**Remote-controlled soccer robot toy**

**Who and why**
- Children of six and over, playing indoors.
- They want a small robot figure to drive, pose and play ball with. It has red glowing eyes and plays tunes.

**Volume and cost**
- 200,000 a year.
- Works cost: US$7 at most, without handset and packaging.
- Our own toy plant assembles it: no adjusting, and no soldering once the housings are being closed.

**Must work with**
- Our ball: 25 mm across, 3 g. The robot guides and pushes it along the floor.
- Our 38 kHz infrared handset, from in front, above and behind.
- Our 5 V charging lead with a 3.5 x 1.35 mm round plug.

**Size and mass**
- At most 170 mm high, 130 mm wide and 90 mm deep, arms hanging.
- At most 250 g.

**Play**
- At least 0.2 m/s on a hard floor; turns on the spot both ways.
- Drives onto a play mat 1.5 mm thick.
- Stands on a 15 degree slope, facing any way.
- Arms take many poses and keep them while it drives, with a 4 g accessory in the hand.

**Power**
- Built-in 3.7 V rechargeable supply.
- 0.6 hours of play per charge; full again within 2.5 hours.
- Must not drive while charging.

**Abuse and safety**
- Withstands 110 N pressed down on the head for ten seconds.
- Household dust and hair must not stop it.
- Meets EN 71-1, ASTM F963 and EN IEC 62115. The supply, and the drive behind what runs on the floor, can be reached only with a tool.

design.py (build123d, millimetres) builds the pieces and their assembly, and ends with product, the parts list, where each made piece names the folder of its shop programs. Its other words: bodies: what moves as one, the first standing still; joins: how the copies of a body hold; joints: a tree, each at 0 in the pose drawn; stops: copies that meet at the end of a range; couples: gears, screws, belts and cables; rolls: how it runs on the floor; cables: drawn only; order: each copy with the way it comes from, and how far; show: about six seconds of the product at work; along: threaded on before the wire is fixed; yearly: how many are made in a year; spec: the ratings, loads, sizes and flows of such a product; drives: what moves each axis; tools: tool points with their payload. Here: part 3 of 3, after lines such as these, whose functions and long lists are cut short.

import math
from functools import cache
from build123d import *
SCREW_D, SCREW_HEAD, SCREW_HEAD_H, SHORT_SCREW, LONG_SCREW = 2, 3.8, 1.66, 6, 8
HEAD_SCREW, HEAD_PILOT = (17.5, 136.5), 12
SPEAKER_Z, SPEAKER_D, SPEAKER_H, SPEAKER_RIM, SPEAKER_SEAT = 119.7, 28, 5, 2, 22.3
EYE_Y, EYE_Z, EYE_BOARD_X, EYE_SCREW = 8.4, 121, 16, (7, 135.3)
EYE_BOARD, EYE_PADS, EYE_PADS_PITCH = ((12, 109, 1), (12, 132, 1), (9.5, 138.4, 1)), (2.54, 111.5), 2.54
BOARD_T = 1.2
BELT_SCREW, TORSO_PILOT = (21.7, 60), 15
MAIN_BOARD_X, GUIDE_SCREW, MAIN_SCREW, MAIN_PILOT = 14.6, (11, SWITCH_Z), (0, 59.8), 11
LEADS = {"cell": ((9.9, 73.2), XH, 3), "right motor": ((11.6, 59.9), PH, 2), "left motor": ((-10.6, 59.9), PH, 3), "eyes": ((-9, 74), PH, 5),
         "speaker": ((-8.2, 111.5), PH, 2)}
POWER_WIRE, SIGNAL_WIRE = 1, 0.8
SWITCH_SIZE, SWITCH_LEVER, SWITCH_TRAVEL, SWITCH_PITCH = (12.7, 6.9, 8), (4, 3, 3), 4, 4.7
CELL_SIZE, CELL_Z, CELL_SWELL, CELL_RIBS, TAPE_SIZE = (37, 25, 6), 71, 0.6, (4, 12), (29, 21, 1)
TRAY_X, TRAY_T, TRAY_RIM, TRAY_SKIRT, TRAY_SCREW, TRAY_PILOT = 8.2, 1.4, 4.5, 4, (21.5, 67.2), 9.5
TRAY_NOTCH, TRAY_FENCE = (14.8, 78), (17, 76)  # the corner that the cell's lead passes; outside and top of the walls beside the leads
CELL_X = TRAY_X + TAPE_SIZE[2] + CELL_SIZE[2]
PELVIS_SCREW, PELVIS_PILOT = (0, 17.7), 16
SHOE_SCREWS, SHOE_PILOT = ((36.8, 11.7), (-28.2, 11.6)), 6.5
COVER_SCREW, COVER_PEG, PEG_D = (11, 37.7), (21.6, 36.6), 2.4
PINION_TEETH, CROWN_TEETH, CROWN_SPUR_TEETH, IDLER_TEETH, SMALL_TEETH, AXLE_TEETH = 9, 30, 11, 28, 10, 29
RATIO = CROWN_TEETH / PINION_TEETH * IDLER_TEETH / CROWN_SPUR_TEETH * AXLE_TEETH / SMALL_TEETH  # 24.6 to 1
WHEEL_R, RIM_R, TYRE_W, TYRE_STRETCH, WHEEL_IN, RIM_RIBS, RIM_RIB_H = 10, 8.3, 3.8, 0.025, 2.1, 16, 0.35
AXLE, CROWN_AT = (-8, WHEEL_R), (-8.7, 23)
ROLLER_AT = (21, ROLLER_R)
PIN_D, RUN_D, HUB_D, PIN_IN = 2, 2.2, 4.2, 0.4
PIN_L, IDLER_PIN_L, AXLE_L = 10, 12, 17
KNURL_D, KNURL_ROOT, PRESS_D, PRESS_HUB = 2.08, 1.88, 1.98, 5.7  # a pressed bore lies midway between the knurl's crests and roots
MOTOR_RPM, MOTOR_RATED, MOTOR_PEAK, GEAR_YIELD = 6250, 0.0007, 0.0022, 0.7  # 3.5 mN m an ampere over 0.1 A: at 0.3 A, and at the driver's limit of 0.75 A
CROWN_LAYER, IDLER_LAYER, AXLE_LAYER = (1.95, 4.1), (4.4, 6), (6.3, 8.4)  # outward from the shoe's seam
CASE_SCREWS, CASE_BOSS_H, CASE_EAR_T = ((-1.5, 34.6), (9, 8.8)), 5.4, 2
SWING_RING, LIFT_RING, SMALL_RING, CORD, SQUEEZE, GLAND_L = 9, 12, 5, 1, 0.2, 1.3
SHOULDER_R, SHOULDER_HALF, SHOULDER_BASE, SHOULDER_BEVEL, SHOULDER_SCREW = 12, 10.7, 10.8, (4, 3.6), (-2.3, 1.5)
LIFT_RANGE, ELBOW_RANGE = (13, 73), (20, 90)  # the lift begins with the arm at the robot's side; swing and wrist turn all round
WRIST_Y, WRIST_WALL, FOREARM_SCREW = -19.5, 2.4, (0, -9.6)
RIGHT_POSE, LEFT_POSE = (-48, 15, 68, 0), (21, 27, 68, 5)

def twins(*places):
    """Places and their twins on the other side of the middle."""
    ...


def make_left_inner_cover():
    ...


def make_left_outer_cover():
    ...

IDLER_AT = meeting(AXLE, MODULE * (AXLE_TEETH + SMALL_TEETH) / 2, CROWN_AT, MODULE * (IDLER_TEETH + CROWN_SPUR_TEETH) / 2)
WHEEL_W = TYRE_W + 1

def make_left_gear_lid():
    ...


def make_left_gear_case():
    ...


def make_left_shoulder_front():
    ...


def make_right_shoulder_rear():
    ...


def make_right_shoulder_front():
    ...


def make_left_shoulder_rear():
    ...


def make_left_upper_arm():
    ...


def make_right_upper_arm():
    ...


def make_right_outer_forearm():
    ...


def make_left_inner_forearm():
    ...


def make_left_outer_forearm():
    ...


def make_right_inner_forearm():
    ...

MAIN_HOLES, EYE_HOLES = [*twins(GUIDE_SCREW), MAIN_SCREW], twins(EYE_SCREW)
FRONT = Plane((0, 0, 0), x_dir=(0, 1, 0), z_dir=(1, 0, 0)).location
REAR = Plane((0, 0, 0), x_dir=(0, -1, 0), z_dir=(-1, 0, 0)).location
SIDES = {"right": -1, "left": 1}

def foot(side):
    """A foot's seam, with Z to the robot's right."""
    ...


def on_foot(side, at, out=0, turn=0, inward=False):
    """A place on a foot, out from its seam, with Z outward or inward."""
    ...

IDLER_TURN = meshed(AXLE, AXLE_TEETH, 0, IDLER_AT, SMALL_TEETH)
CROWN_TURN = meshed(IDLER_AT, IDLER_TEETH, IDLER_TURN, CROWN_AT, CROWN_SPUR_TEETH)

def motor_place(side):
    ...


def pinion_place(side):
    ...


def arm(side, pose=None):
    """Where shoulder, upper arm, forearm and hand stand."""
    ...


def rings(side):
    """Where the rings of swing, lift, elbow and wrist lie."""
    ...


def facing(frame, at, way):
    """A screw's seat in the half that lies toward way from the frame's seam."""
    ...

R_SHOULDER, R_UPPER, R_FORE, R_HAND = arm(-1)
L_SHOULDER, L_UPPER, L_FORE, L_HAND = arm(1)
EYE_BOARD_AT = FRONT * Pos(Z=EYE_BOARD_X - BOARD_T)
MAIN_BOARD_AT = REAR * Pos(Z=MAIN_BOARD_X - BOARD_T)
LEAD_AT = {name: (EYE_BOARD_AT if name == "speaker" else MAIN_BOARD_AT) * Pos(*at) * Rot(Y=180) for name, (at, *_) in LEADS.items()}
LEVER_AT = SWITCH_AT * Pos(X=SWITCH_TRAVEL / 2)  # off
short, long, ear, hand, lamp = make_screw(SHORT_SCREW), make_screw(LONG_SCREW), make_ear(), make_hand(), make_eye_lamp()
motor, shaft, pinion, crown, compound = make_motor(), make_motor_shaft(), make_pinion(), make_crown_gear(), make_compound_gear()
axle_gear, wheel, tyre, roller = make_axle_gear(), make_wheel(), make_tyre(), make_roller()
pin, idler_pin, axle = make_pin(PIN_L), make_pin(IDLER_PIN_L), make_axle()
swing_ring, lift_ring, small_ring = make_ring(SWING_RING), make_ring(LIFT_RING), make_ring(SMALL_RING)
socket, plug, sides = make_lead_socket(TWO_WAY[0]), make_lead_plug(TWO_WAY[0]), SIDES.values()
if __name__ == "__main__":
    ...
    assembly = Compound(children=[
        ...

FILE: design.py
        foot(1) * make_left_outer_cover(),  # Left outer cover-1
        foot(1) * make_left_inner_cover(),  # Left inner cover-1
        foot(1) * make_left_gear_case(),  # Left gear case-1
        foot(1) * make_left_gear_lid(),  # Left gear lid-1
        *[motor_place(s) * motor for s in sides],  # Motor
        *[motor_place(s) * shaft for s in sides],  # Motor shaft
        *[pinion_place(s) * pinion for s in sides],  # Pinion
        *[on_foot(s, CROWN_AT, 0, CROWN_TURN) * crown for s in sides],  # Crown gear
        *[on_foot(s, IDLER_AT, 0, IDLER_TURN) * compound for s in sides],  # Compound gear
        *[on_foot(s, AXLE) * axle_gear for s in sides],  # Axle gear
        *[on_foot(s, AXLE, -WHEEL_IN - WHEEL_W) * axle for s in sides],  # Axle
        *[on_foot(s, AXLE, -WHEEL_IN, inward=True) * wheel for s in sides],  # Wheel
        *[on_foot(s, AXLE, -WHEEL_IN, inward=True) * tyre for s in sides],  # Tyre
        *[on_foot(s, ROLLER_AT) * roller for s in sides],  # Roller
        *[on_foot(s, IDLER_AT, -PIN_IN) * idler_pin for s in sides],  # Idler pin
        *[on_foot(s, at, out) * pin for s in sides for at, out in ((CROWN_AT, -PIN_IN), (ROLLER_AT, -PIN_L / 2))],  # Pin
        R_SHOULDER * make_right_shoulder_front(),  # Right shoulder front-1
        R_SHOULDER * make_right_shoulder_rear(),  # Right shoulder rear-1
        R_UPPER * make_right_upper_arm(),  # Right upper arm-1
        R_FORE * make_right_outer_forearm(),  # Right outer forearm-1
        R_FORE * make_right_inner_forearm(),  # Right inner forearm-1
        L_SHOULDER * make_left_shoulder_front(),  # Left shoulder front-1
        L_SHOULDER * make_left_shoulder_rear(),  # Left shoulder rear-1
        L_UPPER * make_left_upper_arm(),  # Left upper arm-1
        L_FORE * make_left_outer_forearm(),  # Left outer forearm-1
        L_FORE * make_left_inner_forearm(),  # Left inner forearm-1
        *[place * hand for place in (R_HAND, L_HAND)],  # Hand
        *[rings(s)[0] * swing_ring for s in sides],  # Swing ring
        *[rings(s)[1] * lift_ring for s in sides],  # Lift ring
        *[rings(s)[2] * small_ring for s in sides],  # Elbow ring
        *[rings(s)[3] * small_ring for s in sides],  # Wrist ring
        *[facing(REAR, at, 1) * long for at in twins(HEAD_SCREW)],  # Head screw
        *[facing(REAR, at, 1) * long for at in (*twins(BELT_SCREW), PELVIS_SCREW)],  # Body screw
        *[facing(foot(s), at, s) * long for s in sides for at in SHOE_SCREWS],  # Shoe screw
        *[facing(arm(s)[0], SHOULDER_SCREW, -s) * long for s in sides],  # Shoulder screw
        *[facing(arm(s)[2], FOREARM_SCREW, s) * long for s in sides],  # Forearm screw
        *[facing(foot(s), at, s) * short for s in sides for at in (*CASE_SCREWS, COVER_SCREW)],  # Drive screw
        *[frame * Pos(*at) * Rot(X=180) * short for frame, holes in ((EYE_BOARD_AT, EYE_HOLES), (MAIN_BOARD_AT, [MAIN_SCREW])) for at in holes],  # Board screw
        *[MAIN_BOARD_AT * Pos(*at) * Rot(X=180) * long for at in twins(GUIDE_SCREW)],  # Guide screw
        *[facing(FRONT, at, 1) * long for at in twins(TRAY_SCREW)],  # Tray screw
    ])


# ---------------------------------------------------------------- product

BLUE, WHITE, BLACK, ACETAL = "#2fa8f0 plastic", "#ececf4 plastic", "#141418 plastic", "acetal (POM)"
FORWARD, BACKWARD, UPWARD = [1, 0, 0], [-1, 0, 0], [0, 0, 1]
MOTOR = f"small brushed DC motor 130, 3.7 V, 9000 rpm, 1 A stall, with its shaft knurled to {KNURL_D} and 100 nF across its tabs"  # the capacitor isn't drawn
SWITCH = "slide switch SPDT 3 A, 12.7 x 6.9, 4 mm travel, lever 3"


def spot(frame, *at):
    return [round(v, 3) for v in (frame * Pos(*at)).position]


def way(frame, *along):
    return [round(v, 5) for v in (frame * Pos(*along)).position - frame.position]


def moulded(finish, *names, material="ABS"):
    return {name: {"folder": name.lower().replace(" ", "_"), "material": material, "finish": finish} for name in names}


def handed(*names):
    return [f"{hand} {name}" for name in names for hand in ("Right", "Left")]


def copies(name, first, last):
    return [f"{name}-{k}" for k in range(first, last + 1)]


def put(what, source=None, travel=20):
    return {"put": [what] if isinstance(what, str) else what, **({"from": source, "travel": travel} if source else {})}


def hinge(name, on, at, axis, **more):
    return {"name": name, "type": "hinge", "on": on, "moves": name, "at": at, "axis": axis, **more}


def wire(colour, d, lead, pin, *points):
    """A wire that leaves one way of a plug straight ahead, and runs through points of the frame."""
    _, (pitch, *_, mated), count = LEADS[lead]
    path = [Vector(*spot(LEAD_AT[lead], (pin - (count + 1) / 2) * pitch, 0, mated)), *(Vector(*p) for p in points)]
    runs = [(b - a).normalized() for a, b in zip(path, path[1:])]
    ways = [Vector(*way(LEAD_AT[lead], 0, 0, 1)), *((a + b).normalized() for a, b in zip(runs, runs[1:])), runs[-1]]
    return {"d": d, "finish": f"{colour} plastic", "through": [["frame", [round(v, 2) for v in p], [round(v, 3) for v in w]] for p, w in zip(path, ways)]}


pieces = {
    **moulded(BLUE, "Chest", "Back", "Head front", "Head rear", *handed("outer cover", "inner cover")),
    **moulded(WHITE, "Pelvis front", "Pelvis rear", "Cell tray",
              *handed("outer shoe", "inner shoe", "shoulder front", "shoulder rear", "outer forearm", "inner forearm")),
    **moulded(WHITE, *handed("gear case", "gear lid"), material="PC"),  # they carry the press on the head, which is too much for ABS
    **moulded(BLACK, "Ear", "Hand", "Slider guide", *handed("upper arm")),
    **moulded(BLACK, "Crest", material="PC"),  # dyed black, and clear to infrared
    **moulded("#1a161c tinted plastic", "Visor", material="PC"),  # smoked: it passes red and infrared
    **moulded("#e8321e plastic", "Switch slider"),
    **moulded(WHITE, "Pinion", "Compound gear", "Roller", material=ACETAL),
    **moulded(WHITE, "Crown gear", "Axle gear", material="PA6"),
    **moulded("#1c2458 plastic", "Wheel", material=ACETAL),
    **moulded("#1c2458 rubber", "Tyre", material="TPE"),
    "Main board": {"folder": "main_board", "material": "FR4", "finish": "green"},
    "Eye board": {"folder": "eye_board", "material": "FR4", "finish": "black"},
    "Motor": {"bought": MOTOR, "finish": "zinc steel", "grams": 16.6},
    "Motor shaft": {"bought": MOTOR, "finish": "steel", "grams": 0.3},
    "Speaker": {"bought": "mylar toy speaker, 28 across, 5 high, 8 ohm, 0.5 W", "finish": "zinc steel", "grams": 5.5},
    "Cell": {"bought": "lithium polymer cell 602535, 3.7 V, 500 mAh, 10 C, with a protection board that cuts off at 4 A and a 10k thermistor on a third wire",
             "finish": "aluminium", "grams": 10},
    "Foam tape": {"bought": "double-sided foam tape, 1 mm", "material": "foam", "finish": "white foam", "grams": 0.1},
    "Switch": {"bought": SWITCH, "finish": "zinc steel", "grams": 1.5},
    "Switch lever": {"bought": SWITCH, "finish": BLACK, "grams": 0.3},
    "Charging socket": {"bought": "upright DC socket for a 3.5 x 1.35 plug, 5 V 1 A", "finish": BLACK, "grams": 0.8},
    "Eye lamp": {"bought": "red LED 3 mm, 2 V 20 mA", "finish": "red plastic", "grams": 0.1},
    "Lead socket": {"bought": "JST PH socket B2B-PH-K, 2 A", "finish": WHITE, "grams": 0.1},
    "Lead plug": {"bought": "JST PH plug PHR-2, 2 A", "finish": WHITE, "grams": 0.1},
    "Left lead socket": {"bought": "JST PH socket B3B-PH-K, 2 A", "finish": WHITE, "grams": 0.15},
    "Left lead plug": {"bought": "JST PH plug PHR-3, 2 A", "finish": WHITE, "grams": 0.15},
    "Eye socket": {"bought": "JST PH socket B5B-PH-K, 2 A", "finish": WHITE, "grams": 0.2},
    "Eye plug": {"bought": "JST PH plug PHR-5, 2 A", "finish": WHITE, "grams": 0.2},
    "Cell socket": {"bought": "JST XH socket B3B-XH-A, 3 A", "finish": WHITE, "grams": 0.3},
    "Cell plug": {"bought": "JST XH plug XHP-3, 3 A", "finish": WHITE, "grams": 0.3},
    "Top receiver": {"bought": "infrared receiver IRM-3638T, 38 kHz, 2.7 to 5.5 V", "finish": BLACK, "grams": 0.3},
    "Axle": {"bought": f"steel axle {PIN_D} x {AXLE_L}, knurled to {KNURL_D} at both seats", "material": "steel C45", "finish": "nickel", "grams": 0.4},
    **{f"{name} ring": {"bought": f"ORING {size}x{CORD}"}
       for name, size in (("Swing", SWING_RING), ("Lift", LIFT_RING), ("Elbow", SMALL_RING), ("Wrist", SMALL_RING))},
    "Pin": {"bought": f"ISO2338 {PIN_D}x{PIN_L}"},
    "Idler pin": {"bought": f"ISO2338 {PIN_D}x{IDLER_PIN_L}"},
    **{f"{name} screw": {"bought": f"TAPPING {SCREW_D}x{LONG_SCREW}"} for name in ("Head", "Body", "Shoe", "Shoulder", "Forearm", "Guide", "Tray")},
    **{f"{name} screw": {"bought": f"TAPPING {SCREW_D}x{SHORT_SCREW}"} for name in ("Drive", "Board")},
}

MAIN_SOCKETS = ["Lead socket-1", "Left lead socket-1", "Eye socket-1", "Cell socket-1"]
bodies = {"frame": [], "switch": ["Switch lever-1", "Switch slider-1"]}
joints = [{"name": "switch", "type": "slide", "on": "frame", "moves": "switch", "at": spot(LEVER_AT, 0, 0, SWITCH_SIZE[2]), "axis": [0, 1, 0],
           "range": [0, SWITCH_TRAVEL], "holds_by": ["Switch lever-1", "Switch-1"]}]
joins = [["Visor-1", "Head front-1", "glue"], ["Speaker-1", "Head rear-1", "glue"],
         ["Crest-1", "Head front-1", "snap"], ["Crest-1", "Head rear-1", "snap"], ["Back-1", "Chest-1", "snap"],
         ["Foam tape-1", "Cell tray-1", "glue"], ["Cell-1", "Foam tape-1", "glue"],
         *([socket.replace("socket", "plug"), socket, "press"] for socket in (*MAIN_SOCKETS, "Lead socket-2")),  # the plugs have a friction lock
         *([part, "Eye board-1", "solder"] for part in (*copies("Eye lamp", 1, 2), "Top receiver-1", "Lead socket-2")),
         *([part, "Main board-1", "solder"] for part in ("Switch-1", "Charging socket-1", *MAIN_SOCKETS))]
stops, couples, drives, tools, cables, order = [], [], [], [], [], []

for k, (name, side) in enumerate(SIDES.items(), 1):
    Name, inner, across = name.title(), [0, -side, 0], [0, 1, 0]
    shoulder, upper, fore, grip = arm(side)
    _, lift, bend, _ = LEFT_POSE if side > 0 else RIGHT_POSE
    link, inner_forearm = f"{Name} upper arm-1", f"{Name} inner forearm-1"
    shoulder_front, outer_forearm = f"{Name} shoulder front-1", f"{Name} outer forearm-1"
    swing_ring, lift_ring, elbow_ring, wrist_ring = (f"{joint} ring-{k}" for joint in ("Swing", "Lift", "Elbow", "Wrist"))
    bodies |= {
        f"{name} wheel": [f"Axle-{k}", f"Axle gear-{k}", f"Wheel-{k}", f"Tyre-{k}"],
        f"{name} compound": [f"Compound gear-{k}"],
        f"{name} crown": [f"Crown gear-{k}"],
        f"{name} rotor": [f"Motor shaft-{k}", f"Pinion-{k}"],
        f"{name} roller": [f"Roller-{k}"],
        f"{name} swing": [shoulder_front, f"{Name} shoulder rear-1", f"Shoulder screw-{k}", swing_ring],
        f"{name} lift": [link, lift_ring, elbow_ring],
        f"{name} elbow": [outer_forearm, inner_forearm, f"Forearm screw-{k}"],
        f"{name} wrist": [f"Hand-{k}", wrist_ring]}
    joins += [[f"Pinion-{k}", f"Motor shaft-{k}", "press"], [f"Axle gear-{k}", f"Axle-{k}", "press"],
              [f"Wheel-{k}", f"Axle-{k}", "press"], [lift_ring, link, "press"], [elbow_ring, link, "press"],
              [f"Tyre-{k}", f"Wheel-{k}", "press"], [wrist_ring, f"Hand-{k}", "press"]]  # these two are stretched on
    joints += [
        hinge(f"{name} wheel", "frame", spot(on_foot(side, AXLE), 0, 0, 0), across),
        hinge(f"{name} compound", "frame", spot(on_foot(side, IDLER_AT), 0, 0, IDLER_LAYER[1]), across),
        hinge(f"{name} crown", "frame", spot(on_foot(side, CROWN_AT), 0, 0, CROWN_LAYER[1]), across),
        hinge(f"{name} rotor", "frame", spot(motor_place(side), 0, 0, 0), FORWARD),
        hinge(f"{name} roller", "frame", spot(on_foot(side, ROLLER_AT), 0, 0, 0), across),
        hinge(f"{name} swing", "frame", spot(shoulder, -SHOULDER_BASE, 0, 0), way(shoulder, -side, 0, 0), holds_by=[swing_ring, "Chest-1"],
              after={f"{name} lift": 60 - lift}),
        hinge(f"{name} lift", f"{name} swing", spot(upper, 0, 0, 0), way(upper, 0, 0, 1), range=[end - lift for end in LIFT_RANGE], holds_by=[lift_ring, shoulder_front]),
        hinge(f"{name} elbow", f"{name} lift", spot(fore, 0, 0, 0), way(fore, 0, 0, 1), range=[end - bend for end in ELBOW_RANGE], holds_by=[elbow_ring, inner_forearm],
              after={f"{name} lift": 30 - lift}),
        hinge(f"{name} wrist", f"{name} elbow", spot(fore, 0, WRIST_Y, 0), way(fore, 0, 1, 0), holds_by=[wrist_ring, outer_forearm])]
    stops += [{"joint": f"{name} lift", "at": end - lift, "between": [link, shoulder_front]} for end in LIFT_RANGE]
    stops += [{"joint": f"{name} elbow", "at": end - bend, "between": [outer_forearm, link]} for end in ELBOW_RANGE]
    couples += [
        {"follows": f"{name} compound", "drive": f"{name} wheel", "ratio": -AXLE_TEETH / SMALL_TEETH, "between": [f"Compound gear-{k}", f"Axle gear-{k}"]},
        {"follows": f"{name} crown", "drive": f"{name} compound", "ratio": -IDLER_TEETH / CROWN_SPUR_TEETH, "between": [f"Crown gear-{k}", f"Compound gear-{k}"]},
        {"follows": f"{name} rotor", "drive": f"{name} crown", "ratio": -side * CROWN_TEETH / PINION_TEETH, "between": [f"Pinion-{k}", f"Crown gear-{k}"]}]
    drives += [{"joint": f"{name} wheel", "by": [f"Motor-{k}", f"Motor shaft-{k}"], "rated": round(MOTOR_RATED * RATIO * GEAR_YIELD, 4),
                "peak": round(MOTOR_PEAK * RATIO * GEAR_YIELD, 4), "speed": round(6 * MOTOR_RPM / RATIO)}]
    tools += [{"on": f"Hand-{k}", "at": spot(grip, 0, 0, 0), "payload_kg": 0.004}]
    order += [
        {"group": f"{name} motor", "steps": [put([f"Motor-{k}", f"Motor shaft-{k}"]), put(f"Pinion-{k}", BACKWARD, 10)]},
        {"group": f"{name} axle", "steps": [put(f"Axle gear-{k}"), put(f"Axle-{k}", inner)]},
        {"group": f"{name} wheel", "steps": [put(f"Wheel-{k}"), put(f"Tyre-{k}", [0, side, 0], 8)]},
        {"group": f"{name} drive", "steps": [
            put(f"{Name} gear case-1"), put([f"Idler pin-{k}", f"Pin-{2 * k - 1}"], inner), put(f"@{name} axle", inner), put(f"Compound gear-{k}", inner),
            put(f"Crown gear-{k}", inner), put(f"@{name} motor", inner), put(f"{Name} gear lid-1", inner),
            put(copies("Drive screw", 3 * k - 2, 3 * k - 1), inner), put(f"@{name} wheel", inner)]},
        {"group": f"{name} foot", "steps": [
            put(f"{Name} outer shoe-1"), put(f"{Name} outer cover-1", inner), put(f"@{name} drive", inner, 30), put(f"Pin-{2 * k}", inner),
            put(f"Roller-{k}", inner), put(f"{Name} inner cover-1", inner), put(f"Drive screw-{3 * k}", inner),  # the motor's plug is first passed out through the hip
            put(f"{Name} inner shoe-1", inner), put(copies("Shoe screw", 2 * k - 1, 2 * k), inner)]},
        {"group": f"{name} link", "steps": [put(link), put(lift_ring, way(upper, 0, 0, side), 6), put(elbow_ring, way(fore, 0, 0, side), 6)]},
        {"group": f"{name} hand", "steps": [put(f"Hand-{k}"), put(wrist_ring, way(fore, 0, 1, 0), 8)]},  # the ring is stretched over the stem's head
        {"group": f"{name} forearm", "steps": [
            put(outer_forearm), put(f"@{name} link", way(fore, 0, 0, side)), put(f"@{name} hand", way(fore, 0, 0, side)),
            put(inner_forearm, way(fore, 0, 0, side)), put(f"Forearm screw-{k}", way(fore, 0, 0, side))]},
        {"group": f"{name} arm", "steps": [
            put(shoulder_front), put(f"@{name} forearm", way(shoulder, 0, 0, -side), 45), put(f"{Name} shoulder rear-1", way(shoulder, 0, 0, -side)),
            put(f"Shoulder screw-{k}", way(shoulder, 0, 0, -side)), put(swing_ring, way(shoulder, -1, 0, 0), 8)]}]  # stretched over the peg's flange

order += [
    {"group": "eyes", "steps": [put("Eye board-1"), put(copies("Eye lamp", 1, 2), FORWARD, 8), put(["Top receiver-1", "Lead socket-2"], BACKWARD, 8)]},
    {"group": "back of head", "steps": [put("Head rear-1"), put("Speaker-1", FORWARD, 30)]},
    {"group": "head", "steps": [put("Head front-1"), put("Visor-1", BACKWARD, 35), put("@eyes", BACKWARD, 30), put(copies("Board screw", 1, 2), BACKWARD, 25),
                                put(copies("Ear", 1, 2), BACKWARD), put("Lead plug-2", BACKWARD, 10), put("@back of head", BACKWARD),
                                put(copies("Head screw", 1, 2), BACKWARD), put("Crest-1", UPWARD, 15)]},
    {"group": "legs", "steps": [put("Pelvis front-1"), put("@right foot", BACKWARD, 50), put("@left foot", BACKWARD, 50), put("Pelvis rear-1", BACKWARD, 40),
                                put("Body screw-3", BACKWARD, 30)]},
    {"group": "controller", "steps": [put("Main board-1"), put(["Switch-1", "Switch lever-1"], BACKWARD, 8), put("Charging socket-1", BACKWARD, 8),
                                      put(MAIN_SOCKETS, FORWARD, 8)]},
    {"group": "cell", "steps": [put("Cell tray-1"), put("Foam tape-1", FORWARD, 10), put("Cell-1", FORWARD, 10)]},
    # The back lies open upward and takes everything. The leads are plugged in plain view and covered by the tray; the chest, which carries no wire, comes last.
    put("Back-1"), put("Switch slider-1", FORWARD, 40), put("Slider guide-1", FORWARD, 35), put("@controller", FORWARD, 35),
    put([*copies("Guide screw", 1, 2), "Board screw-3"], FORWARD, 25), put("@right arm", FORWARD, 80), put("@left arm", FORWARD, 40),
    put("@head", FORWARD, 50), put("@legs", FORWARD, 70), put([socket.replace("socket", "plug") for socket in MAIN_SOCKETS], FORWARD, 20),
    put("@cell", FORWARD, 30), put(copies("Tray screw", 1, 2), FORWARD, 20), put("Chest-1", FORWARD, 45), put(copies("Body screw", 1, 2), BACKWARD, 25)]

# Supply rails. Cell, 3.7 V, cut off at 4 A by its own protection: its 3 A plug, a resetting fuse of 1.5 A, and the middle pin of the 3 A switch.
# Switch on: 3.7 V to the controller, the motors' driver and the head; 0.7 A in play, and 1.9 A at most, with both motors at their limit and full sound.
# Switch off: the cell lies on the charger alone, so the robot can't run while it is charged. The switch is the stop.
# Charging socket, 5 V 0.4 A: a diode against a reversed plug, and charger U2, which bears 30 V and charges between 0 and 45 C by the cell's thermistor.
# Right and left motor: driver U3, which holds each to 0.75 A at start, stall and reversal, by 26 AWG pairs through waist and hip.
# The controller reads both currents and stops a motor that draws over 0.4 A for a second. It turns at 40% of full speed, where the tyres keep their grip.
# Head, by five wires through the neck: supply, both infrared receivers, the eye lamps, and the command to the voice chip, which drives the speaker by a pair.
# Each lead is 40 longer than drawn, to be plugged in view; in the torso the slack lies between the board and the walls of the cell's tray
# Hot melt, which isn't drawn, grips each lead beside its solder joint
# The way of each of a motor's wires: along the foot, up, and out from its seam
TO_TABS = (((-0.6, 29.8, -8.9), (-0.2, 25, -7.3), (1.7, 19.5, -7.3), (2.2, 15.2, -7.6), (4.8, 12, -8), (11, 11.4, -8.4), (20, 12, -8.4),
            (28.5, 12.4, -7.4), (32.2, 14, -4.8), (32, 16.4, -0.7)),
           ((0.7, 30, -9.8), (1, 25.5, -8.4), (1.7, 19.5, -8.5), (2.1, 16.4, -8.75), (4.9, 13.3, -8.9), (11, 12.8, -8.6), (20, 13.3, -8.4),
            (28.5, 15, -8), (33.2, 20, -6.4), (33.2, 26, -4), (31.4, 29.6, -0.7)))
for pin, colour, shift in ((1, "red", -0.6), (2, "black", 0.6)):
    cables += [wire(colour, SIGNAL_WIRE, "speaker", pin, (0, -7.4 - 1.6 * shift, 111), (-11.5, -1.5 - 2.5 * shift, 109.5), (3.8 - SPEAKER_SEAT, -2.5 * shift, SPEAKER_Z - 8.9))]
    for name, side in SIDES.items():
        way_of_plug = pin if side < 0 else 2 * pin - 1  # the left plug's middle way is empty
        cables += [wire(colour, POWER_WIRE, f"{name} motor", way_of_plug, (0.5, side * 9 + 2 * shift, 59.4), (3.5 + shift, side * 5.5 + shift, 53),
                        (1.5 + shift, side * 5, 43), (shift, side * 6.5, 34.5), (shift, side * 11.5, 31.4),
                        *(spot(on_foot(side, (x, z)), 0, 0, out) for x, z, out in TO_TABS[pin - 1]))]
for pin, colour in enumerate(("red", "white", "black"), 1):
    shift, y, z = pin - 2, -TRAY_NOTCH[0] - 1.8, TRAY_NOTCH[1] + 2.4
    cables += [wire(colour, POWER_WIRE, "cell", pin, (0, 2.2 * shift - 11, 74.6 + 0.2 * shift), (4.5, y + 1.4 + 0.4 * shift, z + shift - 1.2), (CELL_X - CELL_SIZE[2], y, z + 1.2 * shift))]
for pin, colour in enumerate(("red", "black", "yellow", "white", "green"), 1):
    shift = pin - 3
    y, z = EYE_PADS[0] + shift * EYE_PADS_PITCH, EYE_PADS[1]
    cables += [wire(colour, SIGNAL_WIRE, "eyes", pin, (-0.5, 8.5 + 1.6 * shift, 77), (1.5 - shift, 6.8 + 0.2 * shift, 85), (1.5 - shift, 6.4, 92),
                    (3.5 - shift / 2, 4 + shift, 102), (8.5, y - shift / 2, z - 2), (EYE_BOARD_X - BOARD_T, y, z))]

product = {
    "name": "Remote-controlled soccer robot",
    "yearly": 200000,
    "pieces": pieces,
    "bodies": bodies,
    "joins": joins,
    "joints": joints,
    "stops": stops,
    "couples": couples,
    "rolls": {"along": FORWARD, "wheels": [[f"{name} {joint}", f"{piece}-{k}"] for k, name in enumerate(SIDES, 1)
                                           for joint, piece in (("wheel", "Tyre"), ("roller", "Roller"))]},
    "drives": drives,
    "tools": tools,
    "cables": cables,
    "order": order,
    "show": [{"move": {"switch": SWITCH_TRAVEL}, "seconds": 0.4},
             {"light": True, "seconds": 0.4},
             {"move": {"right lift": 40, "left lift": 30, "right elbow": -45, "left elbow": -40}, "seconds": 0.8},
             {"move": {"right swing": 150, "left swing": 80, "right wrist": 90, "left wrist": -90, "right elbow": 0, "left elbow": 0}, "seconds": 1.2},
             {"move": {"roll": 120}, "seconds": 1.2},
             {"move": {"roll": 0}, "seconds": 1},
             {"move": {"right swing": 0, "left swing": 0, "right wrist": 0, "left wrist": 0}, "seconds": 0.8},
             {"move": {"right lift": 0, "left lift": 0}, "seconds": 0.5}],
    "spec": {"size": [80, 115, 150], "grams": 206, "volts": 3.7, "run_hours": 0.6,
             "loads": [{"on": "Crest-1", "newtons": 110, "way": [0, 0, -1]}]},  # the usual press test for toys, which lasts ten seconds
}
